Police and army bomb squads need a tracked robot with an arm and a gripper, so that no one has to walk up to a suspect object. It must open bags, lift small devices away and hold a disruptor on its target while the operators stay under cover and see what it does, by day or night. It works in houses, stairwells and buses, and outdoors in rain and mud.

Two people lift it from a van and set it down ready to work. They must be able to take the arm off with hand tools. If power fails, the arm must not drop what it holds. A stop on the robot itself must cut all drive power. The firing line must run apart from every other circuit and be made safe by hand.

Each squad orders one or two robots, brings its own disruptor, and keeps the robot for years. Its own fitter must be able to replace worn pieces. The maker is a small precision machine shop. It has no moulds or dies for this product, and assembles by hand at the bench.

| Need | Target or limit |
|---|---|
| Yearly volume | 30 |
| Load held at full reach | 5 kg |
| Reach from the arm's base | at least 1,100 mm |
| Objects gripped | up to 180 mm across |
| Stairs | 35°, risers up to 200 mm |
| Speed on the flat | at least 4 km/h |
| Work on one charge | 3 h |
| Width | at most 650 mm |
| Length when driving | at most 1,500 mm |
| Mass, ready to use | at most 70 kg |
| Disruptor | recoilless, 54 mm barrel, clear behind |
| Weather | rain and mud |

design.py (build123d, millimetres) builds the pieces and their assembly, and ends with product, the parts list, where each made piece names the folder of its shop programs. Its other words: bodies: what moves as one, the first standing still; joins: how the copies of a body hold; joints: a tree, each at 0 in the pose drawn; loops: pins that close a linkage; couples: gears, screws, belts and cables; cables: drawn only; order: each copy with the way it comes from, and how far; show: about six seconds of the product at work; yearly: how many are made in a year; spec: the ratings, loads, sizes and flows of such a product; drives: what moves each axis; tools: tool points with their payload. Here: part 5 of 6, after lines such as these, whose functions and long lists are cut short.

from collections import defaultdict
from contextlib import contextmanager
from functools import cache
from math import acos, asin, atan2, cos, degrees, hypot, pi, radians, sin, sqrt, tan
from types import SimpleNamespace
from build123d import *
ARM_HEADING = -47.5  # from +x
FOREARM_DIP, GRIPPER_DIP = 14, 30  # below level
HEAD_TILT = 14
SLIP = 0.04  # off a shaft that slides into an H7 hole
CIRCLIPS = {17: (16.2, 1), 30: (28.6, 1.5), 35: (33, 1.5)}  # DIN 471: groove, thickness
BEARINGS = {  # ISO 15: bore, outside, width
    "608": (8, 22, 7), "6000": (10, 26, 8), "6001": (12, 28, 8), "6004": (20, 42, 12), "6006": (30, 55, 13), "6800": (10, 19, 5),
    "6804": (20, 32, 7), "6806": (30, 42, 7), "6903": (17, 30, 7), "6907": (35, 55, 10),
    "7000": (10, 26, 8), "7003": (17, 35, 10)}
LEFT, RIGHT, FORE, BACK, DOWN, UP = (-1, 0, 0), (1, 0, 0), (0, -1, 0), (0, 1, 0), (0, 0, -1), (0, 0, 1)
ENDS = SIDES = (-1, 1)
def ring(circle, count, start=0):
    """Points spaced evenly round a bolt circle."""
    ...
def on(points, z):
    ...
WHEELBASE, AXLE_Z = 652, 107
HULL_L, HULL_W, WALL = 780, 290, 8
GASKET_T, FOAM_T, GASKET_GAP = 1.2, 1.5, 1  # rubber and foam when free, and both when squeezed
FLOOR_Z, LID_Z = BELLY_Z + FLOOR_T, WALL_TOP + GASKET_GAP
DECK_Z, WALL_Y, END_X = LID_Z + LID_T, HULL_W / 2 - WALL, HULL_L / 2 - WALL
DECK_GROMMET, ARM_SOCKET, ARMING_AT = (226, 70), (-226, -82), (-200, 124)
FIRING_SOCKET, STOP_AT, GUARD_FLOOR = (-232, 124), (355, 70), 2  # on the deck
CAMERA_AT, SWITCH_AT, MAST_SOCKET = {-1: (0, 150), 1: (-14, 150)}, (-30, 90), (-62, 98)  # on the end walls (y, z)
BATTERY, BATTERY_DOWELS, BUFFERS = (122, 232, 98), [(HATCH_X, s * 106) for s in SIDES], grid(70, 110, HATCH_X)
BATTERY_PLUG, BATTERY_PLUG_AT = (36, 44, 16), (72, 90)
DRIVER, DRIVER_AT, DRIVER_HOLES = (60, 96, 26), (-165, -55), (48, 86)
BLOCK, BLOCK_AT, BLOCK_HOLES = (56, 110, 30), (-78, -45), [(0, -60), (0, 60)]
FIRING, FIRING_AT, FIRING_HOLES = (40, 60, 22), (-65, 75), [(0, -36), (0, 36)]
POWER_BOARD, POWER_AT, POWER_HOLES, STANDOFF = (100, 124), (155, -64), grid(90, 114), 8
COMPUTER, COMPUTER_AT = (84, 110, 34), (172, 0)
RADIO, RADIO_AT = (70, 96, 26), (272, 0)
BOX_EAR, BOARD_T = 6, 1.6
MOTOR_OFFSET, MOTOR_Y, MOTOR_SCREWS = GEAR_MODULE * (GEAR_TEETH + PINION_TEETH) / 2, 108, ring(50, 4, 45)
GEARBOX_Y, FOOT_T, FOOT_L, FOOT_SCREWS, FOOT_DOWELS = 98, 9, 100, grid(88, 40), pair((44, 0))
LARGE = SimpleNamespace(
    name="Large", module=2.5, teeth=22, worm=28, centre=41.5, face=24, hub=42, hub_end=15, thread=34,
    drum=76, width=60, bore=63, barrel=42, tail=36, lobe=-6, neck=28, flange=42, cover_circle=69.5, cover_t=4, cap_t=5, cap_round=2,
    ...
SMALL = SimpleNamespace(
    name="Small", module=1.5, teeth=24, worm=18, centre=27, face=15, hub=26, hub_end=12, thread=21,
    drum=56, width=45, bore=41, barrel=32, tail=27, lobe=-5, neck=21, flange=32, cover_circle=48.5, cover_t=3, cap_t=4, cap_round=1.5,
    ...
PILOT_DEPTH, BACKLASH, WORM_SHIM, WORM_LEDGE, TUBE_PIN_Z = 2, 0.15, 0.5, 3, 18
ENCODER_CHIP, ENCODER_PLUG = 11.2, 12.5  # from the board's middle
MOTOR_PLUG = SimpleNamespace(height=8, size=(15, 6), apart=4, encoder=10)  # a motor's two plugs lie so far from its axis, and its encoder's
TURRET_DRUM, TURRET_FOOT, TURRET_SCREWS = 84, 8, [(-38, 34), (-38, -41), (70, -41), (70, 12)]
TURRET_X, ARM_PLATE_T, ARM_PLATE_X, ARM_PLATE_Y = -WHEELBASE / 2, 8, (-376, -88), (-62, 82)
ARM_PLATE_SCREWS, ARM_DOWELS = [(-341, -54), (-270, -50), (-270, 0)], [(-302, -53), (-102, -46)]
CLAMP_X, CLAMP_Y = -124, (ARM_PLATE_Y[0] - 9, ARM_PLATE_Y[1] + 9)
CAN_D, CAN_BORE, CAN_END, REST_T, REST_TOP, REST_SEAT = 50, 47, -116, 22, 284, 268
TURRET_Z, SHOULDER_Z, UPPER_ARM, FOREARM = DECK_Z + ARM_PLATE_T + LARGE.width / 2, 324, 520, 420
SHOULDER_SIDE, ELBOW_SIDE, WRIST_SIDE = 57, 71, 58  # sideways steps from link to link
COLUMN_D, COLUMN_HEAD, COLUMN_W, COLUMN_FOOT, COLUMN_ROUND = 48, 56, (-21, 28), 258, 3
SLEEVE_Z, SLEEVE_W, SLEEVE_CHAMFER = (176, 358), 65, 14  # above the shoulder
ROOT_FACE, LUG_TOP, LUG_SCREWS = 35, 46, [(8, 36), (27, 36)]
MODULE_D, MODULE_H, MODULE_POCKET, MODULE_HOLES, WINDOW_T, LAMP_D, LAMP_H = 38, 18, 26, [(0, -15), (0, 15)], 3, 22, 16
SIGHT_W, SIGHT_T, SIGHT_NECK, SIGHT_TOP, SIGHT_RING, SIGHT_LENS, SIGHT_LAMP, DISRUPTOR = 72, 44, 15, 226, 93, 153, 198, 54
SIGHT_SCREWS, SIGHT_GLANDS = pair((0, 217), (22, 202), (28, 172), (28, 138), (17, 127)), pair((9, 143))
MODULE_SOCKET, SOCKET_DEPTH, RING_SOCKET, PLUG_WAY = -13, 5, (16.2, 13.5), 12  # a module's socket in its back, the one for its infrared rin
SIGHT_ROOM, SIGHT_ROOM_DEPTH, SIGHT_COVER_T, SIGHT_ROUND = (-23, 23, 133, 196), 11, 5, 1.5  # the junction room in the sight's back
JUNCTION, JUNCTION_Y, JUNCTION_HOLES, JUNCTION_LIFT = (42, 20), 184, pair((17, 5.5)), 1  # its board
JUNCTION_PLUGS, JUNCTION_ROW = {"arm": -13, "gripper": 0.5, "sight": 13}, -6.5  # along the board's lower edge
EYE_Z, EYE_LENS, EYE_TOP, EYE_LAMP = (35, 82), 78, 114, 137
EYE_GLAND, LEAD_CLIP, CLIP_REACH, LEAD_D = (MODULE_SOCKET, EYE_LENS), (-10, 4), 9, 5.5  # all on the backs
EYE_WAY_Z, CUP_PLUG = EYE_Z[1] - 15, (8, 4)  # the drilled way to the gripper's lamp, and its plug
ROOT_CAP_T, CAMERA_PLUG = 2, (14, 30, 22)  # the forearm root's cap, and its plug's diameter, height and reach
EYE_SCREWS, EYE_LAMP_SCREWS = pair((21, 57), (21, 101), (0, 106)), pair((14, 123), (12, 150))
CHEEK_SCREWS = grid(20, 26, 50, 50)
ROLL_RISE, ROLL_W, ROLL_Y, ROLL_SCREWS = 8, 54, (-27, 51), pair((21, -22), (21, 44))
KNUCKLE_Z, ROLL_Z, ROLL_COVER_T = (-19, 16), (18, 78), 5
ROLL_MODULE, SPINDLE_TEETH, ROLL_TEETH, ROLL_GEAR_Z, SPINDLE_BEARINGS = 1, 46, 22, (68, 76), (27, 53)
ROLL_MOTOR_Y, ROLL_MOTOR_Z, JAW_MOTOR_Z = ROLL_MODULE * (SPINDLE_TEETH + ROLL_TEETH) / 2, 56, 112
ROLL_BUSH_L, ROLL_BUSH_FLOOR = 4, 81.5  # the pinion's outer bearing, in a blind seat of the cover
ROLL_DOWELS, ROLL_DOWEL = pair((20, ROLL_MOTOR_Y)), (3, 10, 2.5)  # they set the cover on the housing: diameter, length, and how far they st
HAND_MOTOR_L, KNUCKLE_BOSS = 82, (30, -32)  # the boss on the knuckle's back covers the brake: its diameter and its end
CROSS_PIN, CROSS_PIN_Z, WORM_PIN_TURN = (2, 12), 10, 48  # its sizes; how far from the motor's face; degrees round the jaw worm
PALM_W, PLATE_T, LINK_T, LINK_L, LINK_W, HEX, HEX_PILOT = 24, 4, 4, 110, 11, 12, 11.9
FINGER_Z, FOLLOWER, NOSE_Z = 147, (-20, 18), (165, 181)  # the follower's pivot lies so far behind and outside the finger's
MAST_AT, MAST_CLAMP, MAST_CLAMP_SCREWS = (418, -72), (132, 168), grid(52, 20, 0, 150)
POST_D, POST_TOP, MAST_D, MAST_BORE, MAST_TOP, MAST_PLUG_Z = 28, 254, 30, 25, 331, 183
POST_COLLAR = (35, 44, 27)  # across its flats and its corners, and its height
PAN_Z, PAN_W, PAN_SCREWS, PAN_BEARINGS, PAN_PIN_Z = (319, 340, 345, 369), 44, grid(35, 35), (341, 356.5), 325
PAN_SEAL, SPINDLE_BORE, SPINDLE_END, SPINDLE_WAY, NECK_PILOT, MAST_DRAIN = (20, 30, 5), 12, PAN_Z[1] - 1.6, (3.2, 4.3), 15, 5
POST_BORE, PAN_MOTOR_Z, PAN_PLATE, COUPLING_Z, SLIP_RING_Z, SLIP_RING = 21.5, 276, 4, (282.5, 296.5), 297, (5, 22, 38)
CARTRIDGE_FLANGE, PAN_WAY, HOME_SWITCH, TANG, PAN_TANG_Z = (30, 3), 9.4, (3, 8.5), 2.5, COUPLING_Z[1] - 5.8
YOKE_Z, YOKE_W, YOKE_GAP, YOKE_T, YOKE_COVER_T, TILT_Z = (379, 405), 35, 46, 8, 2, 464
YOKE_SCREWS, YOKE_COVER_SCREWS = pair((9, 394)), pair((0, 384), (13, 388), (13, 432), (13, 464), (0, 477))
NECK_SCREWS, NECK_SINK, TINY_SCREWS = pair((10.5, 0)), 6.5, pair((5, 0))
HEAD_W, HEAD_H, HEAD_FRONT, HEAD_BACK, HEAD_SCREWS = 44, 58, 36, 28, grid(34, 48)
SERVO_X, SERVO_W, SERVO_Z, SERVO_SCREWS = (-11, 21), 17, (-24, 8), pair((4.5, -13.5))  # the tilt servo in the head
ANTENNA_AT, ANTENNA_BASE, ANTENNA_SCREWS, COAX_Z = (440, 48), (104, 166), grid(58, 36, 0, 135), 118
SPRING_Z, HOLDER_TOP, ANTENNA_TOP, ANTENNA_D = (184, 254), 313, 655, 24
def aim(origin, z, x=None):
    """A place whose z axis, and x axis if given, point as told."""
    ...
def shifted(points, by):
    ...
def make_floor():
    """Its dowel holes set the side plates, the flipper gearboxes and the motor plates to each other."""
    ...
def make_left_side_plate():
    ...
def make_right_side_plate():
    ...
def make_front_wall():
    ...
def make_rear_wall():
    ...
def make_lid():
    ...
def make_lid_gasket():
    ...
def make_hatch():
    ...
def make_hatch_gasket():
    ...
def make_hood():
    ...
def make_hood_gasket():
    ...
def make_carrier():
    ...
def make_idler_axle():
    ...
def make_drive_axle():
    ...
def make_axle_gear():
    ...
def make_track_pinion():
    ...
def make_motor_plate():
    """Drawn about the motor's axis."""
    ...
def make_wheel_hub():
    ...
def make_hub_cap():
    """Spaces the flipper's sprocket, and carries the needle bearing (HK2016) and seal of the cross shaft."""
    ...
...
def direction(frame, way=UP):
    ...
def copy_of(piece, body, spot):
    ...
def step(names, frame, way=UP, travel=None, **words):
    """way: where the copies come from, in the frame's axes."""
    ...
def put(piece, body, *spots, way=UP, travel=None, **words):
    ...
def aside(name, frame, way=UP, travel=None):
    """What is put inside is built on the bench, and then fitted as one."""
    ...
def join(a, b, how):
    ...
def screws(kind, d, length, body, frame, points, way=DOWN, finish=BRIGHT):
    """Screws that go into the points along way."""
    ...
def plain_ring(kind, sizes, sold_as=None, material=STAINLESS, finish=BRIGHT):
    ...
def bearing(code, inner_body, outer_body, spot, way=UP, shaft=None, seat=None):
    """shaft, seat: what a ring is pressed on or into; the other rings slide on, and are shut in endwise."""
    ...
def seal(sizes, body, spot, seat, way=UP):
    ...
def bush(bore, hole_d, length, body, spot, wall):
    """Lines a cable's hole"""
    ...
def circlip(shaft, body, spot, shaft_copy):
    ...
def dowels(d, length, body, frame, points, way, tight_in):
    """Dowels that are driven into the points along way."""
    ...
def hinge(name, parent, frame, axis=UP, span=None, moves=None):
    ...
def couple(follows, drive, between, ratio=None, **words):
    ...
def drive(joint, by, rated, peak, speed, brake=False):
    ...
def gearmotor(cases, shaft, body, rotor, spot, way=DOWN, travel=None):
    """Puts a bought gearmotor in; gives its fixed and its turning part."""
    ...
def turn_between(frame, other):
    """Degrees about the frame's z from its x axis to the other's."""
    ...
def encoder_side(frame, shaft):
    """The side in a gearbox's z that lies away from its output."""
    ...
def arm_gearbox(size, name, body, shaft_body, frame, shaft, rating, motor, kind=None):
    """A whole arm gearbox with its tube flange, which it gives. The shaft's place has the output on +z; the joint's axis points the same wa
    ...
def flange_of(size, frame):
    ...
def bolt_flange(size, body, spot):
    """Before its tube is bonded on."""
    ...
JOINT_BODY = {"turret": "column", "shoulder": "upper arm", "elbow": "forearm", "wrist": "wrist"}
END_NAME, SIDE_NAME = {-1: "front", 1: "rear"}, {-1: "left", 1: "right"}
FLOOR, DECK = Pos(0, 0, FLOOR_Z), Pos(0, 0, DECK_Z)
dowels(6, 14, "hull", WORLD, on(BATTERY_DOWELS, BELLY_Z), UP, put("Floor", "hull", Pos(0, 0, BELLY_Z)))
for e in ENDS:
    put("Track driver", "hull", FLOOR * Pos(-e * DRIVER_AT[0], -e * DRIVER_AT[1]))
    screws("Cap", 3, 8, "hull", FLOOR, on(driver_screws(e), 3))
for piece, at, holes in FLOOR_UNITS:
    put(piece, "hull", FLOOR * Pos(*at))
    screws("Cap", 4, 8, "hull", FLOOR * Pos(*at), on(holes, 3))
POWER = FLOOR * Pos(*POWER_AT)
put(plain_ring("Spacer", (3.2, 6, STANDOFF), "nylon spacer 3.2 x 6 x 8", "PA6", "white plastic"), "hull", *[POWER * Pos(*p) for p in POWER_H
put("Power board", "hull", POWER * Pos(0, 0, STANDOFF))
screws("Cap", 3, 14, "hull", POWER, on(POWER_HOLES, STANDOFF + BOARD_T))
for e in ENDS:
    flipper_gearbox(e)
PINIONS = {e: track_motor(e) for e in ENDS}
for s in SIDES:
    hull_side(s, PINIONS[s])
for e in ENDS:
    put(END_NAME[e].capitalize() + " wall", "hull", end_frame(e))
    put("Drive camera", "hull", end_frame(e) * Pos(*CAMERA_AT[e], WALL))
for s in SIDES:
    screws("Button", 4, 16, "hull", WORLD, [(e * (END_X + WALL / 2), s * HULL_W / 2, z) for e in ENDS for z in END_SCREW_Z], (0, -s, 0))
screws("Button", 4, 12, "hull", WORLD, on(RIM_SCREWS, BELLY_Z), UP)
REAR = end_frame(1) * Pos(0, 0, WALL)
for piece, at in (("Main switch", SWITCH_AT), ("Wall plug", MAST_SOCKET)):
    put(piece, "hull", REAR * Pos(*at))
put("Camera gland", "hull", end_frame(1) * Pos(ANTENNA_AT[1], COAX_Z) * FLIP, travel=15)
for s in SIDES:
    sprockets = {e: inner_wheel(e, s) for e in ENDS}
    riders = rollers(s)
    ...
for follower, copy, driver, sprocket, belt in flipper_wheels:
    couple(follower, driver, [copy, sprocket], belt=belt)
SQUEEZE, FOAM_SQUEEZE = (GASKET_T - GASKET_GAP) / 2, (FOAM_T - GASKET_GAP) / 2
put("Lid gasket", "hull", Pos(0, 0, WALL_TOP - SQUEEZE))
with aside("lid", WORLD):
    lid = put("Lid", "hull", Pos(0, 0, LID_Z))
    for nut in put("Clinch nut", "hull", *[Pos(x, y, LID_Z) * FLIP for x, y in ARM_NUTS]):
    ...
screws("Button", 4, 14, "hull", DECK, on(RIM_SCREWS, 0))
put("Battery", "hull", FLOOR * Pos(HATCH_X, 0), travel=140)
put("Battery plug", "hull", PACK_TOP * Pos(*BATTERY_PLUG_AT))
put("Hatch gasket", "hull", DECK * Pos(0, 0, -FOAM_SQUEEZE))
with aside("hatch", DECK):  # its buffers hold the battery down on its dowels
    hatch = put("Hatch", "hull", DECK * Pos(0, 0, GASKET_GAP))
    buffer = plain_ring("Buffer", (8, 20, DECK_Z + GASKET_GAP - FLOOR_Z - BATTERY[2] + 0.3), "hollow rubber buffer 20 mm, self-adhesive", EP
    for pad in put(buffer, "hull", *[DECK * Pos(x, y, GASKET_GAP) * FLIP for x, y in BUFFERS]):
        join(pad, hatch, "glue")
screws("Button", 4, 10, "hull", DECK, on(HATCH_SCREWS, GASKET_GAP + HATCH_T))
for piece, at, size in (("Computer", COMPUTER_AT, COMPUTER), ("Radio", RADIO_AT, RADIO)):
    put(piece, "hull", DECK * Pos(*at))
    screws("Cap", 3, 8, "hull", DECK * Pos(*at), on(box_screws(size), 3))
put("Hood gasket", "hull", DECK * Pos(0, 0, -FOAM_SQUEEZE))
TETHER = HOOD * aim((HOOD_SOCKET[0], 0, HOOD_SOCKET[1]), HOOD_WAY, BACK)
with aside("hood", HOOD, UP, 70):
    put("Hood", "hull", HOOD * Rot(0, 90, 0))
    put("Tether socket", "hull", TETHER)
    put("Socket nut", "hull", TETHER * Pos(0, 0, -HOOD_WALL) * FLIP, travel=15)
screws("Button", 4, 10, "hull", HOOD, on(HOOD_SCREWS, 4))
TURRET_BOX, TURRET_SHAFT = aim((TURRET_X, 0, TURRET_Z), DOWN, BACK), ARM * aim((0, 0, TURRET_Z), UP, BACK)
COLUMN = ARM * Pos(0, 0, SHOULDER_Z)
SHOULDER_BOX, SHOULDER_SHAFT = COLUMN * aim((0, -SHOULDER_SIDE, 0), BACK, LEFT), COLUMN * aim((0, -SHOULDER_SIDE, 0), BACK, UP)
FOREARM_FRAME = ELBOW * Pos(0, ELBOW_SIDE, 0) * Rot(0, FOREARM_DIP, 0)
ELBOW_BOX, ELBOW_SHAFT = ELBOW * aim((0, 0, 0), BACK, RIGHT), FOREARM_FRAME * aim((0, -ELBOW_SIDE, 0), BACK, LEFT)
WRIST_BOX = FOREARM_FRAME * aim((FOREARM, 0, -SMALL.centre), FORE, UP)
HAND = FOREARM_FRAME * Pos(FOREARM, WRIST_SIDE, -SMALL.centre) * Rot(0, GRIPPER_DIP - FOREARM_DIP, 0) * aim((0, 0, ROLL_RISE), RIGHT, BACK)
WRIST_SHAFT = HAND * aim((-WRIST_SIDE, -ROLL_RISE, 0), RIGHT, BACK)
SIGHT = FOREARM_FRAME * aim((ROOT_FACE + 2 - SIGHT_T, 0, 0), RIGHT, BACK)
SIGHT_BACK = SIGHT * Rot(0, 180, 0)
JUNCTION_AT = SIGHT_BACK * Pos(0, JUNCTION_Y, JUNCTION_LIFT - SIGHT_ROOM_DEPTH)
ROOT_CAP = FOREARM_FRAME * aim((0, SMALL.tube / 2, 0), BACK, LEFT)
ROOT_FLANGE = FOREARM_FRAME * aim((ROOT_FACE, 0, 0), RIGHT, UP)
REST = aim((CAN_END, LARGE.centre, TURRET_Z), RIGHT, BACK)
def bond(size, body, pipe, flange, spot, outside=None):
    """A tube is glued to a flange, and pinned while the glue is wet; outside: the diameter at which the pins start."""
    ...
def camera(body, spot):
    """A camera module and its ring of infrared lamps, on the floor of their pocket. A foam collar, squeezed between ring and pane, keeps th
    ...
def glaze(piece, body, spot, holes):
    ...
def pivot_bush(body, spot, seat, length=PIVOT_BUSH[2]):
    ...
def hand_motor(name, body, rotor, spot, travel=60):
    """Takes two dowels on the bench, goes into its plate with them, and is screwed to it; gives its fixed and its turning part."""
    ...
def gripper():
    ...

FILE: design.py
def wrist_unit():
    housing = put("Roll housing", "wrist", HAND)
    width, motor = BEARINGS["6806"][2], HAND * Pos(0, ROLL_MOTOR_Y, ROLL_MOTOR_Z) * Rot(0, 0, 90)
    by = hand_motor("roll motor", "wrist", ("roll motor", 0), motor, 90)
    pinion_at = HAND * Pos(0, ROLL_MOTOR_Y, 0) * Rot(0, 0, 90)
    pinion = put("Roll pinion", "roll motor", pinion_at)
    cross_pin = put("Cross pin", "roll motor", motor * aim((0, 0, CROSS_PIN_Z), RIGHT), travel=26)
    for mate in (pinion, by[1]):
        join(cross_pin, mate, "press")
    screws("Set", 4, 4, "wrist", HAND, [(0, ROLL_Y[1] - 0.1, ROLL_MOTOR_Z + CROSS_PIN_Z)], FORE)  # a plug, set in sealant
    front, _ = bearing("6806", "gripper", "wrist", HAND * Pos(0, 0, SPINDLE_BEARINGS[1]), UP, None, housing)
    spindle = put("Roll spindle", "gripper", HAND, travel=80)
    join(front, spindle, "press")
    bearing("6806", "gripper", "wrist", HAND * Pos(0, 0, SPINDLE_BEARINGS[0]), DOWN, spindle, housing)
    circlip(30, "gripper", HAND * Pos(0, 0, SPINDLE_BEARINGS[0] - CIRCLIPS[30][1]), spindle)
    dowels(*ROLL_DOWEL[:2], "wrist", HAND, on(ROLL_DOWELS, ROLL_Z[1] + ROLL_DOWEL[2]), DOWN, housing)
    with aside("roll cover", HAND):
        lid = put("Roll cover", "wrist", HAND)
        pivot_bush("wrist", HAND * Pos(0, ROLL_MOTOR_Y, ROLL_BUSH_FLOOR) * FLIP, lid, ROLL_BUSH_L)
    seal((30, 37, 4), "wrist", HAND * Pos(0, 0, ROLL_Z[1] + 1), lid)
    screws("Button", 4, 12, "wrist", HAND, on(ROLL_SCREWS, ROLL_Z[1] + ROLL_COVER_T))
    with aside("slip ring plate", HAND, DOWN):
        plate = put("Slip ring plate", "wrist", HAND)
        spot = HAND * Pos(0, 0, ROLL_Z[0])
        parts = [copy_of("Wrist slip ring", "wrist", spot), copy_of("Wrist slip ring rotor", "gripper", spot)]
        step(parts, spot)
    join(parts[0], plate, "glue")
    join(parts[1], spindle, "glue")
    put("Knuckle", "wrist", HAND, way=DOWN)
    screws("Cap", 4, 40, "wrist", HAND, on(ROLL_SCREWS, KNUCKLE_Z[0] + 4.5), UP)
    with aside("gripper", HAND):
        gripper()
    for s in SIDES:
        screws("Cap", 3, 10, "gripper", HAND, [(s * NOSE_SCREW_SEAT, 0, NOSE_SCREW_Z)], (-s, 0, 0))
    with aside("gripper camera", HAND, BACK):
        face = EYE_Z[1]
        case = put("Gripper camera body", "wrist", HAND)
        join(put("Cup plug", "wrist", HAND * aim((0, ROLL_Y[1] + CUP_PLUG[1] + 0.5, EYE_WAY_Z), FORE), travel=10), case, "press")  # set in sealant
        camera("wrist", HAND * Pos(0, EYE_LENS, face - MODULE_POCKET))
        join(put("Lamp", "wrist", HAND * Pos(0, EYE_LAMP, face - WINDOW_T - LAMP_H - 0.5)), case, "glue")
        glaze("Gripper camera", "wrist", HAND * Pos(0, 0, face), EYE_SCREWS)
        glaze("Lamp", "wrist", HAND * Pos(0, 0, face - WINDOW_T), EYE_LAMP_SCREWS)
        put("Camera gland", "wrist", HAND * Pos(*EYE_GLAND, EYE_Z[0]) * FLIP)
    clip = HAND * Pos(*LEAD_CLIP, KNUCKLE_Z[0]) * FLIP
    put("Lead clip", "wrist", clip, travel=15)
    screws("Button", 3, 6, "wrist", clip, [(0, 0, 2)])
    for s in SIDES:
        cheek = HAND * aim((s * ROLL_W / 2 + 3 * (s > 0), 0, 0), LEFT, UP)
        put("Camera cheek", "wrist", cheek, way=(0, 0, -s))
        screws("Button", 3, 8, "wrist", cheek, on(CHEEK_SCREWS, 3 * (s < 0)), (0, 0, s))
    hinge("gripper roll", "wrist", HAND, moves="gripper")
    hinge("roll motor", "wrist", motor)
    couple("roll motor", "gripper roll", [pinion, spindle], -SPINDLE_TEETH / ROLL_TEETH)
    drive("gripper roll", by, 10, 12, 45, brake=True)


for name, parent, frame, span in (("turret", "hull", TURRET_SHAFT, (30 - 360 - ARM_HEADING, -30 - ARM_HEADING)), ("shoulder", "column", SHOULDER_SHAFT, (-85, 115)),
                                  ("elbow", "upper arm", ELBOW_SHAFT, (-180 - FOREARM_DIP, 90 - FOREARM_DIP)),
                                  ("wrist", "forearm", WRIST_SHAFT, (FOREARM_DIP - GRIPPER_DIP - 100, FOREARM_DIP - GRIPPER_DIP + 100))):
    hinge(name, parent, frame, span=span, moves=JOINT_BODY[name])

with aside("turret", WORLD):
    put("Arm plate", "hull", DECK)
    with aside("turret gearbox", WORLD):
        flange = arm_gearbox(LARGE, "turret", "hull", "column", TURRET_BOX, TURRET_SHAFT, (90, 150, 20), "Joint", "Turret")
        can = put("Motor can", "hull", aim((CAN_START, LARGE.centre, TURRET_Z), RIGHT, BACK), travel=170)
        bond(LARGE, "hull", can, flange, flange_of(LARGE, TURRET_BOX), LARGE.tube - 2 * LARGE.tube_wall)
        join(can, put("Arm rest", "hull", REST), "glue")
        put("Can plug", "hull", REST * Pos(0, 0, REST_T))
    screws("Cap", 6, 14, "hull", DECK, on(turret_feet(), ARM_PLATE_T + TURRET_FOOT))
    screws("Sunk", 5, 16, "hull", DECK, on(rest_feet(), 0), UP)
screws("Cap", 6, 18, "hull", DECK, on(ARM_PLATE_SCREWS, ARM_PLATE_T))
for s, y in zip(SIDES, CLAMP_Y):
    put("Arm clamp", "hull", DECK * aim((CLAMP_X, y, 0), UP, (0, -s, 0)))
    steps[-1][-1] = {"put": steps[-1][-1]["put"], "path": [[0, 30 if s > 0 else -38, 0], [0, 0, 120]]}
screws("Cap", 6, 25, "hull", DECK, [(CLAMP_X, y, 14) for y in CLAMP_Y])
column = put("Column", "column", COLUMN)
screws("Cap", 5, 10, "column", COLUMN, [(7 - COLUMN_D / 2, 0, TURRET_Z + LARGE.pin[1] - SHOULDER_Z)], RIGHT)

with aside("upper arm", SHOULDER_SHAFT, DOWN):
    flange = arm_gearbox(LARGE, "shoulder", "upper arm", "column", SHOULDER_BOX, SHOULDER_SHAFT, (130, 155, 10), "Shoulder")
    start, end = flange_of(LARGE, SHOULDER_BOX), flange_of(LARGE, ELBOW_BOX)
    with aside("upper arm tube", start, UP, 190):
        pipe = put("Upper arm tube", "upper arm", start * Pos(0, 0, LARGE.flange_t))
        join(put("Arm sleeve", "upper arm", COLUMN * Pos(-LARGE.centre, -SHOULDER_SIDE, SLEEVE_Z[0]), travel=320), pipe, "glue")
    bond(LARGE, "upper arm", pipe, flange, start)
    with aside("elbow gearbox", end, DOWN, 170):
        flange = arm_gearbox(LARGE, "elbow", "upper arm", "forearm", ELBOW_BOX, ELBOW_SHAFT, (90, 150, 20), "Joint")
    bond(LARGE, "upper arm", pipe, flange, end)
screws("Cap", 5, 14, "column", COLUMN, [(COLUMN_HEAD / 2 - 7, LARGE.pin[1] - SHOULDER_SIDE, 0)], LEFT)
join(put("Blind plug", "column", COLUMN * aim((0, COLUMN_W[1], 0), BACK), travel=10), column, "press")

with aside("forearm", ELBOW_SHAFT):
    root = put("Forearm root", "forearm", FOREARM_FRAME)
    end = flange_of(SMALL, WRIST_BOX)
    flange = put("Small tube flange", "forearm", ROOT_FLANGE)
    bolt_flange(SMALL, "forearm", ROOT_FLANGE)
    pipe = put("Forearm tube", "forearm", ROOT_FLANGE * Pos(0, 0, SMALL.flange_t))
    bond(SMALL, "forearm", pipe, flange, ROOT_FLANGE)
    with aside("wrist gearbox", end, DOWN, 140):
        flange = arm_gearbox(SMALL, "wrist", "forearm", "wrist", WRIST_BOX, WRIST_SHAFT, (25, 40, 20), "Wrist")
    bond(SMALL, "forearm", pipe, flange, end)
    with aside("sight", SIGHT, BACK):
        face = SIGHT_T - WINDOW_T
        case = put("Sight body", "forearm", SIGHT)
        camera("forearm", SIGHT * Pos(0, SIGHT_LENS, face - MODULE_POCKET))
        join(put("Lamp", "forearm", SIGHT * Pos(0, SIGHT_LAMP, face - LAMP_H - 0.5)), case, "glue")
        glaze("Sight", "forearm", SIGHT * Pos(0, 0, face), SIGHT_SCREWS)
        lift = plain_ring("Spacer", (2.7, 5, JUNCTION_LIFT), "nylon washer 2.7 x 5 x 1", "PA6", "white plastic")
        put(lift, "forearm", *[JUNCTION_AT * Pos(x, y, -JUNCTION_LIFT) for x, y in JUNCTION_HOLES], travel=20)
        put("Junction board", "forearm", JUNCTION_AT, travel=20)
        screws("Cap", 2.5, 8, "forearm", JUNCTION_AT, on(JUNCTION_HOLES, BOARD_T))
        put("Sight cover gasket", "forearm", SIGHT_BACK * Pos(0, 0, -FOAM_SQUEEZE))
        put("Sight cover", "forearm", SIGHT_BACK * Pos(0, 0, GASKET_GAP))
        screws("Cap", 2.5, 12, "forearm", SIGHT_BACK, on(SIGHT_SCREWS, GASKET_GAP + SIGHT_COVER_T))
        put("Camera gland", "forearm", *[SIGHT_BACK * Pos(x, y, GASKET_GAP + SIGHT_COVER_T) for x, y in SIGHT_GLANDS])
        screws("Set", 6, 8, "forearm", SIGHT, [(SIGHT_W / 2 - 0.5, SIGHT_RING, SIGHT_T / 2)], LEFT)
    screws("Cap", 5, 40, "forearm", FOREARM_FRAME, [(x, -16, z) for x, z in LUG_SCREWS], BACK)
    put("Nut M5", "forearm", *[FOREARM_FRAME * aim((x, 16, z), BACK) for x, z in LUG_SCREWS], travel=15)
screws("Cap", 5, 10, "forearm", FOREARM_FRAME, [(0, LARGE.pin[1] - ELBOW_SIDE, 5.5 - SMALL.tube / 2)], UP)
join(put("Root cap", "forearm", ROOT_CAP, travel=10), root, "glue")
put("Camera plug", "forearm", ROOT_CAP * Pos(0, 0, ROOT_CAP_T), travel=15)
with aside("wrist unit", WRIST_SHAFT):
    wrist_unit()
screws("Cap", 4, 10, "wrist", HAND, [(SMALL.pin[1] - WRIST_SIDE, -ROLL_RISE, KNUCKLE_Z[0] + 4.5)], UP)

# ---------------------------------------------------------------- Mast and antenna
MAST, ANTENNA = Pos(*MAST_AT), Pos(*ANTENNA_AT)
HEAD = MAST * Pos(0, 0, TILT_Z) * Rot(0, -HEAD_TILT, 0) * aim((0, 0, 0), RIGHT, BACK)
MAST_PLUG = MAST * aim((POST_COLLAR[0] / 2, 0, MAST_PLUG_Z), RIGHT)
put("Mast bracket", "hull", MAST, way=RIGHT)
screws("Cap", 5, 16, "hull", MAST, [(8 - MAST_REACH, y, z) for y, z in MAST_CLAMP_SCREWS], LEFT)
with aside("mast", MAST):
    post = put("Mast post", "hull", MAST)
    put("Mast plug", "hull", MAST_PLUG)
    pipe = put("Mast tube", "hull", MAST * Pos(0, 0, POST_TOP))
    join(post, pipe, "glue")
    base = put("Pan base", "hull", MAST)
    join(base, pipe, "glue")
    screws("Button", 3, 5, "hull", MAST, [(0, -18, PAN_PIN_Z)], BACK)
    with aside("pan cartridge", MAST, UP, 160):
        cup = put("Pan cartridge", "hull", MAST)
        join(put("Home switch", "hull", MAST * Pos(0, -HOME_SWITCH[1], PAN_MOTOR_Z), way=DOWN, travel=20), cup, "glue")
        by = gearmotor(["Mast motor"], "Mast motor shaft", "hull", ("pan", 0), MAST * Pos(0, 0, PAN_MOTOR_Z))
        screws("Cap", 2, 8, "hull", MAST, on(TINY_SCREWS, PAN_MOTOR_Z + PAN_PLATE))
        with aside("pan coupling", MAST, UP, 70):
            coupling = put("Pan coupling", "pan", MAST)
            join(put("Home magnet", "pan", MAST * aim((0, -4.2, COUPLING_Z[0] + 4), FORE), travel=5), coupling, "glue")
        spot = MAST * Pos(0, 0, SLIP_RING_Z)
        parts = [copy_of("Mast slip ring", "hull", spot), copy_of("Mast slip ring rotor", "pan", spot)]
        step(parts, spot)
    join(cup, base, "glue")
    with aside("pan housing", MAST):
        housing = put("Pan housing", "hull", MAST)
        upper, _ = bearing("6903", "pan", "hull", MAST * Pos(0, 0, PAN_BEARINGS[1]), UP, None, housing)
        seal(PAN_SEAL, "hull", MAST * Pos(0, 0, PAN_Z[3] - PAN_SEAL[2]), housing)
        spindle = put("Pan spindle", "pan", MAST, travel=90)
        join(upper, spindle, "press")
        bearing("6903", "pan", "hull", MAST * Pos(0, 0, PAN_BEARINGS[0]), DOWN, spindle, housing)
        circlip(17, "pan", MAST * Pos(0, 0, PAN_BEARINGS[0] - CIRCLIPS[17][1]), spindle)
    for part, mate in zip(parts, (cup, spindle)):
        join(part, mate, "glue")
    screws("Cap", 3, 12, "hull", MAST, on(PAN_SCREWS, PAN_Z[2]))
    hinge("pan", "hull", MAST * Pos(0, 0, PAN_Z[3]))
    drive("pan", by, 0.6, 1, 60)
    put("Yoke base", "pan", MAST)
    screws("Cap", 3, 25, "pan", MAST, on(NECK_SCREWS, YOKE_Z[1] - NECK_SINK))
    arms = {s: MAST * aim((0, s * YOKE_GAP / 2, 0), (0, s, 0), (-s, 0, 0)) for s in SIDES}
    motor = HEAD * aim((SERVO_X[1], 0, 0), RIGHT, BACK)
    for s in SIDES:
        with aside(f"{SIDE_NAME[s]} yoke arm", arms[s]):
            arm = put("Yoke arm", "pan", arms[s])
            pivot = put("Tilt hub" if s > 0 else "Trunnion", "pan", arms[s] * Pos(0, TILT_Z, 0), way=DOWN)
            join(pivot, arm, "glue")
            if s < 0:
                bush(4, 7, 8, "pan", arms[s] * Pos(0, TILT_Z, -6.3), pivot)
        screws("Sunk", 4, 16, "pan", arms[s], on(YOKE_SCREWS, YOKE_T))
        put("Yoke cover", "pan", arms[s] * Pos(0, 0, YOKE_T))
        screws("Cap", 2.5, 8, "pan", arms[s], on(YOKE_COVER_SCREWS, YOKE_T + YOKE_COVER_T))
        if s < 0:
            with aside("camera head", HEAD, RIGHT):
                case = put("Camera head", "tilt", HEAD)
                by = gearmotor(["Tilt servo"], "Tilt servo shaft", "tilt", ("pan", turn_between(motor, arms[1])), motor, UP)
                screws("Cap", 2.5, 10, "tilt", motor, on(SERVO_SCREWS, 6 - HEAD_W / 2 - SERVO_X[1]), UP)
                bearing("6800", "pan", "tilt", HEAD * aim((BEARINGS["6800"][2] - HEAD_W / 2, 0, 0), LEFT), UP, None, case)
                camera("tilt", HEAD * Pos(0, 0, HEAD_FRONT - MODULE_POCKET))
                glaze("Head", "tilt", HEAD * Pos(0, 0, HEAD_FRONT), HEAD_SCREWS)
        else:
            join(pivot, by[1], "glue")
    hinge("tilt", "pan", HEAD, LEFT, (-45 - HEAD_TILT, 90 - HEAD_TILT))
    drive("tilt", by, 0.6, 1, 45)
screws("Set", 5, 6, "hull", MAST, [(18.5 - SLIP / 2, 0, sum(MAST_CLAMP) / 2)], LEFT)
put("Antenna base", "hull", ANTENNA, way=RIGHT)
screws("Cap", 5, 16, "hull", ANTENNA, [(8 - ANTENNA_REACH, y, z) for y, z in ANTENNA_SCREWS], LEFT)
put("Antenna spring", "hull", ANTENNA)
put("Wing screw", "hull", ANTENNA * aim((24 - SLIP / 2, 0, ANTENNA_BASE[1] - 18), RIGHT))
put("Antenna", "hull", ANTENNA)


# ================================================================ Cables
CABLES, RED, BLUE, YELLOW, BRAID = [], "#b3201a rubber", "#274b8f rubber", "#c9a51d rubber", "#363a44 rubber"
POWER_PLUGS = {"in": (38, 41.5), "stop": (38, 24.5), "coil": (38, 6.5), "computer": (-38, 37.5), "enable": (-38, 15.5), "cameras": (-38, -32.5)}  # on the power board


def run(body, frame, *corners):
    return [(body, Vector(point(frame, corner))) for corner in corners]


def hull_run(*corners):
    return run("hull", WORLD, *corners)


def bent(d, corners, bend=0):
    """The places and directions of a cable along straight runs, bent at each corner to 3.2 diameters, or wider."""
    spots = [spot for _, spot in corners]
    ways = [(b - a).normalized() for a, b in zip(spots, spots[1:])]
    need = [0] + [max(max(bend, 3.2 * d) * tan(radians(a.get_angle(b)) / 2), 0.5) for a, b in zip(ways, ways[1:])] + [0]
    share = [min((b - a).length / (1.02 * (need[k] + need[k + 1]) or 1), 1) for k, (a, b) in enumerate(zip(spots, spots[1:]))]
    through = [(corners[0][0], spots[0], ways[0])]
    for k, (body, spot) in enumerate(corners[1:-1]):
        back = need[k + 1] * min(share[k], share[k + 1])
        through += [(body, spot - ways[k] * back, ways[k]), (body, spot + ways[k + 1] * back, ways[k + 1])]
    return through + [(corners[-1][0], spots[-1], ways[-1])]


def backward(through):
    return [(body, at, -way) for body, at, way in through[::-1]]


def lay(d, through, finish):
    CABLES.append({"d": d, "finish": finish, "through": [[body, [round(v, 2) for v in at], [round(v, 4) for v in way]] for body, at, way in through]})


def cable(d, corners, finish="black rubber", bend=0):
    lay(d, bent(d, corners, bend), finish)


def arch(z, start, *corners):
    """Rises from a terminal to a height, runs level by the corners, and comes down on the last, which is a terminal too."""
    return [start, *on([p[:2] for p in (start, *corners)], z), corners[-1]]


def board_plug(name, pole=0):
    return point(POWER, (*shifted([POWER_PLUGS[name]], (0, pole))[0], STANDOFF + BOARD_T + 6))


def through_deck(k, z):
    """Through the k-th of nine places in the deck grommet, or through its middle, down to a height."""
    x, y = shifted(ring(14, 9) + [(0, 0)], DECK_GROMMET)[k]
    return [(x, y, 231 + 4 * (k % 3)), (x, y, z)]


def from_computer(k, z):
    x, y = 208 - 7 * k, 46 - 3 * k
    return [(x, y, DECK_Z + COMPUTER[2]), (x, y, through_deck(k, z)[0][2]), *through_deck(k, z)]


def block(x, y):
    return (BLOCK_AT[0] + x, BLOCK_AT[1] + y, FLOOR_Z + BLOCK[2])


def driver(e, x, y):
    return (e * (x - DRIVER_AT[0]), e * (y - DRIVER_AT[1]), FLOOR_Z + DRIVER[2])


def flipper_plug(e, y, z=0):
    return (e * (WHEELBASE / 2 - LARGE.flange + PILOT_DEPTH - sum(MOTOR_L["Flipper"]) - MOTOR_PLUG.height), y - e * GEARBOX_Y, AXLE_Z + LARGE.centre + z)


def arm_pin(x, y):
    return (ARM_SOCKET[0] + x, ARM_SOCKET[1] + y, DECK_Z - 12)


def firing(x, y):
    return (FIRING_AT[0] + x, FIRING_AT[1] + y, FLOOR_Z + FIRING[2])


CONTACTOR_TOP, FUSE_TOP, SWITCH_END, SOCKET_END = FLOOR_Z + 48, FLOOR_Z + 26, HULL_L / 2 - 28, HULL_L / 2 - 10
PLUG_END, PLUG_Y, PLUG_Z = BATTERY_PLUG_AT[0] - BATTERY_PLUG[0] / 2, BATTERY_PLUG_AT[1], FLOOR_Z + BATTERY[2] + 7

# Mains, 16 square mm: battery, main fuse, contactor, fuse block. The battery's leads lie free across the open hatch and its bay, so that the plug lifts with them
cable(8, hull_run((PLUG_END, PLUG_Y + 10, PLUG_Z), (-75, PLUG_Y + 10, PLUG_Z), (-125, 30, PLUG_Z), (-125, 30, FUSE_TOP)), RED)
cable(8, hull_run(*arch(145, (-125, 62, FUSE_TOP), (-180, 62, CONTACTOR_TOP))), RED)
cable(8, hull_run(*arch(150, (-192, 38, CONTACTOR_TOP), block(-20, 47))), RED)
cable(8, hull_run((PLUG_END, PLUG_Y - 10, PLUG_Z), (block(20, 47)[0], PLUG_Y - 10, PLUG_Z), (*block(20, 47)[:2], PLUG_Z), block(20, 47)))
cable(4, hull_run(*arch(110, (-117, 54, FUSE_TOP), block(-4, 50))), RED)  # to the two ways that are always live

# Track drives: 6 square mm to each driver, and three phases of 4 square mm and a lead for Hall sensors and brake to each motor
for k, finish in enumerate((RED, "black rubber")):
    cable(5, hull_run(*arch(114, block(40 * k - 20, 20 - 10 * k), driver(-1, -22, 10 * k - 30))), finish)
    cable(5, hull_run(*arch(120 + 7 * k, block(30 * k - 20, 34), (-38 - 8 * k, 124), (141 + 8 * k, 124), driver(1, 8 * k - 24, 30))), finish)
for e in ENDS:
    for k, finish in enumerate((RED, BLUE, BLUE, "black rubber")):
        x, y, _ = terminal = driver(e, 24, -34 + 8 * k)
        cable(4, hull_run(*arch(152, terminal, (e * (WHEELBASE / 2 - MOTOR_OFFSET), e * (8 * k - 44), AXLE_Z + 29))), finish)

# Flipper motors, the arm's socket, the mast's socket and the firing module, each from its own fuse
cable(5, hull_run(block(-12, -2), (*block(-12, -2)[:2], 140), (-88, GEARBOX_Y - 4, 145), flipper_plug(-1, -4, -3.5)))
cable(5, hull_run(block(20, -30), (*block(20, -30)[:2], 114), (-40, -125, 114), (102, -125, 114), (102, 4 - GEARBOX_Y, 145), flipper_plug(1, 4, -3.5)))
for k, finish in enumerate((RED, "black rubber")):
    cable(3.5, hull_run(block(40 * k - 20, -38 - 8 * k), (*block(40 * k - 20, -38 - 8 * k)[:2], 150), (*arm_pin(4, -8 * k + 4)[:2], 150), arm_pin(4, -8 * k + 4)), finish)
cable(3, hull_run(block(10, -52), (*block(10, -52)[:2], 106), (-40, -132, 106), (212, -132, 106), (212, -57, 70), (369, -57, 70), (369, -59, MAST_SOCKET[1] - 3), (SOCKET_END, -59, MAST_SOCKET[1] - 3)))
cable(3, hull_run(*arch(106, block(8, 50), firing(-6, -22))))

# The firing line is a screened pair of its own, and shares no plug: module, arming plug, firing socket
cable(3.5, hull_run(*arch(104, firing(-14, 27), (-110, ARMING_AT[1] + 3), (ARMING_AT[0] + 4, ARMING_AT[1] + 3, DECK_Z - 12))), YELLOW)
cable(3.5, hull_run(*arch(152, (ARMING_AT[0] - 4, ARMING_AT[1] + 3, DECK_Z - 12), (*FIRING_SOCKET, DECK_Z - 10))), YELLOW)

# Power board: its feed through the main switch, its return, the stop button and the contactor's coil
cable(3, hull_run(block(0, 26), (*block(0, 26)[:2], 156), (-60, 131, 156), (300, 131, 156), (367, SWITCH_AT[0], 156), (367, SWITCH_AT[0], SWITCH_AT[1] + 7)), RED)
cable(3, hull_run((SWITCH_END, *SWITCH_AT), (348, *SWITCH_AT), (348, SWITCH_AT[0], 69), (220, SWITCH_AT[0], 69), (220, -26, 100), (*board_plug("in", -2)[:2], 100), board_plug("in", -2)), RED)
cable(3, hull_run(*arch(106, block(20, -50), (-40, -120), (101, -120), (101, -8), board_plug("in", 2))))
cable(3, hull_run((*STOP_AT, DECK_Z + GUARD_FLOOR - 28), (*STOP_AT, 69), (330, 4, 69), (214, 4, 69), (214, -10, 108), (*board_plug("stop")[:2], 108), board_plug("stop")))
cable(2.5, hull_run(*arch(124, (-170, 68, CONTACTOR_TOP), (-120, 131), (112, 131), board_plug("coil"))))

# From the hood: both 12 V rails, the enable line, four Ethernet leads, the charge lead and the antenna's
cable(4, hull_run(*from_computer(6, 146), (*board_plug("computer")[:2], 124), board_plug("computer")))
cable(3, hull_run(*from_computer(7, 142), (150, -40, 122), (*board_plug("cameras")[:2], 118), board_plug("cameras")))
cable(2, hull_run(*from_computer(5, 152), (*board_plug("enable")[:2], 132), board_plug("enable")))
cable(3.5, hull_run(*from_computer(2, 162), (150, 124, 162), (-60, 124, 162), (-105, 0, 162), (-330, 0, 150), (20 - HULL_L / 2, 0, 150)))
cable(3.5, hull_run(*from_computer(0, 160), (330, -14, 150), (HULL_L / 2 - 20, -14, 150)))
cable(3, hull_run(*from_computer(8, 161), (300, -57, 161), (369, -57, 161), (369, -62, MAST_SOCKET[1] + 2), (SOCKET_END, -62, MAST_SOCKET[1] + 2)))
cable(4, hull_run(*from_computer(3, 155), (150, 119.5, 150), (-44, 119.5, 150), (-110, -60, 157), (*arm_pin(-4, -5)[:2], 157), arm_pin(-4, -5)))
cable(LEAD_D, hull_run((262, 36, DECK_Z + RADIO[2]), (262, 36, 231), *through_deck(9, 150), (300, ANTENNA_AT[1], 150), (345, ANTENNA_AT[1], COAX_Z + 12), (362, ANTENNA_AT[1], COAX_Z),
                       (ANTENNA_AT[0], ANTENNA_AT[1], COAX_Z), (*ANTENNA_AT, HOLDER_TOP - 12)))
cable(4, hull_run(point(TETHER, (4, 0, -12)), point(TETHER, (4, 0, -26)), (312, 30, 222), *through_deck(1, 156), (200, 126, 142), (-50, 126, 142), (*block(12, 20)[:2], 134), block(12, 20)))
cable(3, hull_run(point(TETHER, (-4, 0, -12)), point(TETHER, (-4, 0, -22)), (312, -4, 226), (300, -20, 230), (190, -20, 230), (190, -20, DECK_Z + COMPUTER[2])))
cable(4, hull_run((COMPUTER_AT[0] + COMPUTER[0] / 2, 0, 200), (RADIO_AT[0] - RADIO[0] / 2, 0, 200)))

# The CAN bus runs from the computer by the rear track driver, the rear flippers, the front track driver, the front flippers and the firing module to the arm
cable(3, hull_run(*from_computer(4, 135), (*driver(1, 20, 30)[:2], 118), driver(1, 20, 30)))
cable(3, hull_run(driver(1, -24, -30), (*driver(1, -24, -30)[:2], 153), (106, -60, 153), (106, 4 - GEARBOX_Y, 152.5), flipper_plug(1, 4, 4)))
cable(3, hull_run(flipper_plug(1, -4, 4), (108, -GEARBOX_Y - 4, 152.5), (108, -126, 149), (-40, -126, 149), (*driver(-1, -20, 30)[:2], 130), driver(-1, -20, 30)))
cable(3, hull_run(driver(-1, -8, -30), (*driver(-1, -8, -30)[:2], 132), (-104, 40, 132), (-104, 70, 152.5), (-104, GEARBOX_Y - 4, 152.5), flipper_plug(-1, -4, 4)))
cable(3, hull_run(flipper_plug(-1, 4, 4), (*firing(-2, 27)[:2], 152.5), firing(-2, 27)))
cable(3, hull_run(firing(-14, -6), (*firing(-14, -6)[:2], 137), (-150, -40, 140), (*arm_pin(-7, 0)[:2], 143), arm_pin(-7, 0)))
for e in ENDS:  # each flipper encoder to its motor's driver
    cable(2.5, run("hull", Rot(0, 0, 90 + 90 * e), (-WHEELBASE / 2, 57, 133), (-WHEELBASE / 2, 57, 171), (-150, 72, 171), (-112, 76, 158.5), (-112, GEARBOX_Y, 158.5), flipper_plug(-1, 0, MOTOR_PLUG.encoder)))

cable(2, run("hull", TETHER, (0, 0, 22), (0, 0, 29), (0, -24, 29), (0, -24, 1.5), (0, -14, 1.5)))  # the cord that holds the tether socket's cap

# The arm's and the mast's leads loop outside, from plug to plug
cable(9, hull_run((ARM_SOCKET[0] + 16 + BACKSHELL_L, ARM_SOCKET[1], DECK_Z + ARM_PLUG_H - 15), (22, ARM_SOCKET[1], 218), (22, LARGE.centre, 218), point(REST, (0, 0, REST_T + CAN_PLUG_L))), BRAID, 52)
cable(7, hull_run(point(MAST_PLUG, (0, 0, MAST_PLUG_L)), (535, MAST_AT[1], MAST_PLUG_Z), (535, *MAST_SOCKET), point(REAR, (*MAST_SOCKET, MAST_PLUG_L))), BRAID, 42)

# Arm: six loose ETFE cores, with no jacket round them. They lie side by side past a gearbox, and in each hollow shaft in a slack coil,
# which winds up and out as the joint turns. Power and CAN go from motor to motor; the cameras' three cores pass the motors uncut.
MOTOR_CORES = [(2, RED, -4.7, 90), (1.6, BLUE, 0.9, 210), (2, "black rubber", 4.7, 270)]  # diameter, finish, lane, degrees round the coil
CAMERA_CORES = [(1.6, BRAID, -2.7, 150), (1.6, RED, -0.9, 30), (1.6, BRAID, 2.7, 330)]  # Ethernet, 12 V, Ethernet
HAND_CORES = [(1.3, RED, -1.7, 120), (1.6, BLUE, 0, 0), (1.3, "black rubber", 1.7, 240)]
COIL = {"Large": (3.8, 3, 19), "Small": (2, 2, 15)}  # its radius, that of the bunch after it, and its least pitch
COIL_END, COIL_EASE, WINDOW_AT = {"turret": 92, "shoulder": 44, "elbow": 56, "wrist": 48}, 10, {"shoulder": 57, "elbow": 68}  # along the shafts
JOINTS = {"turret": (LARGE, "hull", TURRET_BOX, TURRET_SHAFT, "Joint"), "shoulder": (LARGE, "upper arm", SHOULDER_BOX, SHOULDER_SHAFT, "Shoulder"),
          "elbow": (LARGE, "upper arm", ELBOW_BOX, ELBOW_SHAFT, "Joint"), "wrist": (SMALL, "forearm", WRIST_BOX, WRIST_SHAFT, "Wrist")}
SHAFT_BODY = {"turret": "column", "shoulder": "column", "elbow": "forearm", "wrist": "wrist"}


def by_motor(joint, *spots):
    """Places given as (lane, distance behind the ends of a joint motor's plugs, height toward the encoder's side)."""
    size, body, frame, shaft, motor = JOINTS[joint]
    end = size.flange - PILOT_DEPTH + sum(MOTOR_L[motor]) + MOTOR_PLUG.height
    return run(body, frame, *[(size.centre + lane, end + back, encoder_side(frame, shaft) * rise) for lane, back, rise in spots])


def beside_motor(joint, lane, back=9):
    return by_motor(joint, (lane, back, sqrt(JOINTS[joint][0].way_r**2 - lane**2)))


def from_plug(joint, lane):
    """Out of the plug on the encoder's side, and back toward the gearbox."""
    return by_motor(joint, (lane, 0, MOTOR_PLUG.apart), (lane, 9, MOTOR_PLUG.apart)) + beside_motor(joint, lane)


def far_plug(joint, lane, back=0):
    return by_motor(joint, (lane, back, -MOTOR_PLUG.apart))


def past_gearbox(joint, lane, *end):
    """Along a motor, and under the encoder's cover to the end's (x, y, height over the housing)."""
    size, body, frame, shaft, _ = JOINTS[joint]
    side, x, rise, w = encoder_side(frame, shaft), size.centre + lane, size.way_y[1] + 3, size.width / 2
    r, across = sqrt(size.way_r**2 - lane**2), size.lobe + 8 + size.way / 2 - lane
    spots = [(x, rise, r), (x, rise - 1.25 * (w + 3 - size.way_r), w + 3), (x, across, w + 3), *[(u, across if v is None else v, w + z) for u, v, z in end]]
    return run(body, frame, *[(u, v, side * z) for u, v, z in spots])


def in_bunch(joint, place):
    """Where a core lies across the shaft when it has left the coil."""
    size, _, frame, shaft, _ = JOINTS[joint]
    return ring(2 * COIL[size.name][1], 1, encoder_side(frame, shaft) * (90 - place))[0]


def through_joint(joint, d, lane, place, start):
    """From the corners at a motor past its gearbox, into the shaft, and to the end of the left-hand coil in it."""
    size, body, frame, shaft, _ = JOINTS[joint]
    side, (r, _, pitch), first, (x, y) = encoder_side(frame, shaft), COIL[size.name], 6 - size.width / 2, ring(2 * COIL[size.name][0], 1, place)[0]
    through = bent(d, start + past_gearbox(joint, lane, *[(22, None, 3)] * (size is LARGE), (x, y, 3), (x, y, -6)))
    length, turned_by = COIL_END[joint] - first - COIL_EASE, turn_between(frame, shaft)
    most = 360 * length / pitch
    sweep = (side * (90 - turned_by) + most) % 360 - most
    rate, count = radians(sweep) / length, round(-sweep / 72)
    for k in range(count + 1):
        z = COIL_EASE + (length - COIL_EASE) * k / count
        angle = radians(side * (turned_by - place)) + rate * (z - COIL_EASE / 2)
        at, way = (r * cos(angle), r * sin(angle), first + z), Vector(-r * rate * sin(angle), r * rate * cos(angle), 1).normalized()
        through.append((body if 2 * k < count else SHAFT_BODY[joint], Vector(point(shaft, at)), Vector(direction(shaft, tuple(way)))))
    return through


def after_coil(joint, place, *corners):
    """From the coil's end along the shaft to the heights or corners given."""
    u, v = in_bunch(joint, place)
    return run(SHAFT_BODY[joint], JOINTS[joint][3], (u, v, COIL_END[joint]), *[(u + x, v, z) for x, z in corners])


def out_of_window(joint, place, reach):
    z = WINDOW_AT[joint] + in_bunch(joint, place)[0]
    return after_coil(joint, place, (0, z), (-reach, z))


def turret_to_shoulder(d, lane, place, start, end):
    """Up the column, from the turret's coil to the shoulder's."""
    column = bent(d, after_coil("turret", place) + out_of_window("shoulder", place, 0)[1::-1])
    return through_joint("turret", d, lane, place, start) + column + backward(through_joint("shoulder", d, lane, place, end))


CAN_PINS = CAN_END + REST_T - 8 - TURRET_X - (LARGE.flange - PILOT_DEPTH + sum(MOTOR_L["Joint"]) + MOTOR_PLUG.height)  # behind the turret motor's plugs
for d, finish, lane, place in MOTOR_CORES:
    cable(d, far_plug("turret", lane, CAN_PINS) + far_plug("turret", lane), finish)
    lay(d, turret_to_shoulder(d, lane, place, from_plug("turret", lane), from_plug("shoulder", lane)), finish)
    cable(d, far_plug("shoulder", lane) + far_plug("elbow", -lane), finish)
    forearm = out_of_window("elbow", place, 60) + far_plug("wrist", -lane, 30) + far_plug("wrist", -lane)
    lay(d, through_joint("elbow", d, lane, place, from_plug("elbow", lane)) + bent(d, forearm), finish)
for d, finish, lane, place in CAMERA_CORES:
    start = by_motor("turret", (lane, CAN_PINS, 4), (lane, CAN_PINS - 8, 4)) + beside_motor("turret", lane, 4)
    upper_arm = beside_motor("shoulder", lane, 14) + by_motor("shoulder", (0, 64, 14 + 2 * lane)) + beside_motor("elbow", lane, 14)
    to_shoulder = turret_to_shoulder(d, lane, place, start, beside_motor("shoulder", lane, -20))
    to_elbow = through_joint("elbow", d, lane, place, beside_motor("shoulder", lane, -10) + upper_arm)
    lay(d, to_shoulder + to_elbow + bent(d, after_coil("elbow", place, (0, ELBOW_SIDE + SMALL.tube / 2 + ROOT_CAP_T - 8))), finish)
for d, finish, lane, place in HAND_CORES:
    u, v = in_bunch("wrist", place)
    knuckle = run("wrist", HAND, (8 - u, u - ROLL_RISE, v), (11 - u, 12, v - 8), (6 - u, ROLL_MOTOR_Y - sqrt(11**2 - (6 - u)**2), v - 8))
    lay(d, through_joint("wrist", d, lane, place, from_plug("wrist", lane)) + bent(d, after_coil("wrist", place) + knuckle), finish)
for joint, (size, _, frame, shaft, _) in JOINTS.items():  # each encoder to its own plug
    side = encoder_side(frame, shaft)
    lane, plug = side * (1 - size.way), -side * MOTOR_PLUG.encoder
    cable(1.6, by_motor(joint, (plug, 0, 0), (plug, 9, 0)) + beside_motor(joint, lane) + past_gearbox(joint, lane, (16, None, 3), (3, side * ENCODER_PLUG, 1.5)), bend=10 * (side < 0))
cable(2.6, run("wrist", HAND, (0, ROLL_MOTOR_Y - 11, 8), (0, 6.2, 8)))
cable(2.6, run("gripper", HAND, (0.6, 0, ROLL_Z[0] + 7), (0.6, 0, JAW_MOTOR_Z - HAND_MOTOR_L)))
cable(0.3, run("gripper", HAND, (-2, 0, ROLL_Z[0] + 7), (-2, 0, 28), (-11.25, 0, 28), (-11.25, 0, FINGER_Z + 5), (-PALM_W / 2 - PLATE_T, 0, FINGER_Z + 5)))  # the range finder's flat lead

# Cameras: a lead from the plug on the forearm's root, behind the sight's neck and round the disruptor's barrel to the junction room,
# and a second from there to the gripper's camera, with a loop before the clip by the wrist's axis
SIGHT_FLOOR, CLIP_X, CLIP_Z = SIGHT_T - WINDOW_T - MODULE_POCKET, LEAD_CLIP[0] - CLIP_REACH, KNUCKLE_Z[0] - LEAD_D / 2 - 1
(GLAND_OUT, GLAND_Y), (GLAND_IN, _), PLUG_AXIS = *SIGHT_GLANDS, ROOT_CAP_T + CAMERA_PLUG[1] - CAMERA_PLUG[0] / 2 - 1
cable(LEAD_D, run("forearm", ROOT_CAP, (CAMERA_PLUG[2], 0, PLUG_AXIS), (48, 0, PLUG_AXIS))
      + run("forearm", SIGHT, (9, 8, -41), (9, 50, -41), (40, 72, -41), (40, 116, -41), (GLAND_IN, GLAND_Y, -38), (GLAND_IN, GLAND_Y, 0)), BRAID)
cable(LEAD_D, run("forearm", SIGHT, (GLAND_OUT, GLAND_Y, 0), (GLAND_OUT, GLAND_Y, -54), (49, SIGHT_RING + 24, -54), (45, SIGHT_RING - 6, 20))
      + run("forearm", FOREARM_FRAME, (FOREARM - 145, 40, 32), (FOREARM - 105, WRIST_SIDE + CLIP_X, -90))
      + run("wrist", HAND, (CLIP_X, -62, CLIP_Z), (CLIP_X, 52, CLIP_Z), (*EYE_GLAND, CLIP_Z), (*EYE_GLAND, EYE_Z[1] - MODULE_POCKET)), BRAID)
JUNCTION_MOUTH, JUNCTION_Z = JUNCTION_Y + JUNCTION_ROW - 2.5, SIGHT_ROOM_DEPTH - JUNCTION_LIFT - BOARD_T - 2.1
for plug, start, finishes in (("arm", (GLAND_IN, GLAND_Y, 0), (RED, BRAID, BRAID)), ("gripper", (GLAND_OUT, GLAND_Y, 0), (RED, BRAID)),
                              ("sight", (MODULE_SOCKET, SIGHT_LENS, SIGHT_FLOOR + SOCKET_DEPTH), (RED, BRAID))):  # the cores of each, to its plug on the junction board
    for k, finish in enumerate(finishes):
        (x, y, z), lane, to = start, (len(finishes) - 1) / 2 - k, -JUNCTION_PLUGS[plug]
        cable(1.6, run("forearm", SIGHT, (x + 1.7 * lane, y, z), (x + 1.7 * lane, y, JUNCTION_Z), (to + 2.5 * lane, JUNCTION_MOUTH - 6, JUNCTION_Z), (to + 2.5 * lane, JUNCTION_MOUTH, JUNCTION_Z)), finish)
for body, spot in cameras:  # a module's switched outputs: to its infrared ring, and to the white lamp above it
    cable(1.5, run(body, spot, (RING_SOCKET[0], 0, RING_SOCKET[1]), (RING_SOCKET[0], 0, MODULE_H)), RED)
cable(1.5, run("forearm", SIGHT, (0, SIGHT_LENS + MODULE_D / 2, SIGHT_FLOOR + 10.5), (0, SIGHT_LAMP - LAMP_D / 2, SIGHT_FLOOR + 12)))
cable(1.5, run("wrist", HAND, (0, EYE_LENS + MODULE_D / 2, EYE_WAY_Z - 1.5), (0, EYE_LAMP - LAMP_D / 2, EYE_WAY_Z - 1.5)))

# Mast: up the post to the pan motor and the slip ring, and from its rotor through the yoke to the tilt servo and the camera
PAN_TAIL, YOKE_WAY = PAN_MOTOR_Z - MAST_MOTOR_L, -YOKE_GAP / 2 - YOKE_T + 1.4
cable(2, run("hull", MAST, (9.5, -1, MAST_PLUG_Z), (0, 0, MAST_PLUG_Z), (0, 0, PAN_TAIL)))
cable(1, run("hull", MAST, (0, -PAN_WAY, PAN_MOTOR_Z), (0, -PAN_WAY, PAN_TAIL - 6), (0, -2.5, PAN_TAIL - 6), (0, -2.5, PAN_TAIL)))
cable(2.6, run("hull", MAST, (9.5, 2, MAST_PLUG_Z - 2), (0, PAN_WAY, MAST_PLUG_Z - 2), (0, PAN_WAY, SLIP_RING_Z)))
cable(2.6, run("pan", MAST, (0, SPINDLE_WAY[1], SLIP_RING_Z + SLIP_RING[2]), (0, SPINDLE_WAY[1], PAN_Z[2] + 5), (0, 0, PAN_Z[3]), (0, 0, YOKE_CABLE_Z - 1.5), (0, YOKE_WAY, YOKE_CABLE_Z - 1.5), (0, YOKE_WAY, TILT_Z + 0.4))
      + run("tilt", HEAD, (SERVO_X[0], 0.4, 0)))
cable(1, run("tilt", HEAD, (SERVO_X[0], 0, 3), (SERVO_X[0] - 3.5, 0, 3), (SERVO_X[0] - 3.5, 0, HEAD_FRONT - MODULE_POCKET + SOCKET_DEPTH)))  # flat


if __name__ == "__main__":
    assembly = Compound(children=[
        *[at * make_floor() for at in places["Floor"]],  # Floor
        *[at * make_left_side_plate() for at in places["Left side plate"]],  # Left side plate
        *[at * make_right_side_plate() for at in places["Right side plate"]],  # Right side plate
        *[at * make_front_wall() for at in places["Front wall"]],  # Front wall
        *[at * make_rear_wall() for at in places["Rear wall"]],  # Rear wall
        *[at * make_lid() for at in places["Lid"]],  # Lid
        *[at * make_lid_gasket() for at in places["Lid gasket"]],  # Lid gasket
        *[at * make_hatch() for at in places["Hatch"]],  # Hatch
        *[at * make_hatch_gasket() for at in places["Hatch gasket"]],  # Hatch gasket
        *[at * make_hood() for at in places["Hood"]],  # Hood
        *[at * make_hood_gasket() for at in places["Hood gasket"]],  # Hood gasket
        *[at * make_carrier() for at in places["Carrier"]],  # Carrier
        *[at * make_idler_axle() for at in places["Idler axle"]],  # Idler axle
        *[at * make_drive_axle() for at in places["Drive axle"]],  # Drive axle
        *[at * make_axle_gear() for at in places["Axle gear"]],  # Axle gear
        *[at * make_track_pinion() for at in places["Track pinion"]],  # Track pinion
        *[at * make_motor_plate() for at in places["Motor plate"]],  # Motor plate
        *[at * make_wheel_hub() for at in places["Wheel hub"]],  # Wheel hub
        *[at * make_hub_cap() for at in places["Hub cap"]],  # Hub cap
        *[at * make_sprocket() for at in places["Sprocket"]],  # Sprocket
        *[at * make_root_wheel() for at in places["Root wheel"]],  # Root wheel
        *[at * make_root_hub() for at in places["Root hub"]],  # Root hub
        *[at * make_cross_shaft() for at in places["Cross shaft"]],  # Cross shaft
        *[at * make_flipper_hub() for at in places["Flipper hub"]],  # Flipper hub
        *[at * make_flipper_frame() for at in places["Flipper frame"]],  # Flipper frame
        *[at * make_tip_axle() for at in places["Tip axle"]],  # Tip axle
        *[at * make_tip_wheel() for at in places["Tip wheel"]],  # Tip wheel
        *[at * make_main_belt() for at in places["Main belt"]],  # Main belt
        *[at * make_front_belt() for at in places["Front belt"]],  # Front belt
        *[at * make_rear_belt() for at in places["Rear belt"]],  # Rear belt
        *[at * make_jack_screw() for at in places["Jack screw"]],  # Jack screw
        *[at * make_dome_nut() for at in places["Dome nut"]],  # Dome nut
        *[at * make_rail() for at in places["Rail"]],  # Rail
        *[at * make_rail_bracket() for at in places["Rail bracket"]],  # Rail bracket
        *[at * make_road_roller() for at in places["Road roller"]],  # Road roller
        *[at * make_roller_axle() for at in places["Roller axle"]],  # Roller axle
        *[at * make_return_roller() for at in places["Return roller"]],  # Return roller
        *[at * make_return_axle() for at in places["Return axle"]],  # Return axle
        *[at * make_tension_block() for at in places["Tension block"]],  # Tension block
        *[at * make_eye_bolt() for at in places["Eye bolt"]],  # Eye bolt
        *[at * make_large_housing() for at in places["Large housing"]],  # Large housing
        *[at * make_large_output_cover() for at in places["Large output cover"]],  # Large output cover
        *[at * make_large_encoder_cover() for at in places["Large encoder cover"]],  # Large encoder cover
        *[at * make_large_worm_cap() for at in places["Large worm cap"]],  # Large worm cap
        *[at * make_large_worm() for at in places["Large worm"]],  # Large worm
        *[at * make_large_worm_wheel() for at in places["Large worm wheel"]],  # Large worm wheel
        *[at * make_large_motor_disc() for at in places["Large motor disc"]],  # Large motor disc
        *[at * make_large_joint_shaft() for at in places["Large joint shaft"]],  # Large joint shaft
        *[at * make_shaft_liner() for at in places["Shaft liner"]],  # Shaft liner
        *[at * make_window_bush() for at in places["Window bush"]],  # Window bush
        *[at * make_large_tube_flange() for at in places["Large tube flange"]],  # Large tube flange
        *[at * make_small_housing() for at in places["Small housing"]],  # Small housing
        *[at * make_small_output_cover() for at in places["Small output cover"]],  # Small output cover
        *[at * make_small_encoder_cover() for at in places["Small encoder cover"]],  # Small encoder cover
        *[at * make_small_worm_cap() for at in places["Small worm cap"]],  # Small worm cap
        *[at * make_small_worm() for at in places["Small worm"]],  # Small worm
        *[at * make_small_worm_wheel() for at in places["Small worm wheel"]],  # Small worm wheel
        *[at * make_small_motor_disc() for at in places["Small motor disc"]],  # Small motor disc
        *[at * make_small_joint_shaft() for at in places["Small joint shaft"]],  # Small joint shaft
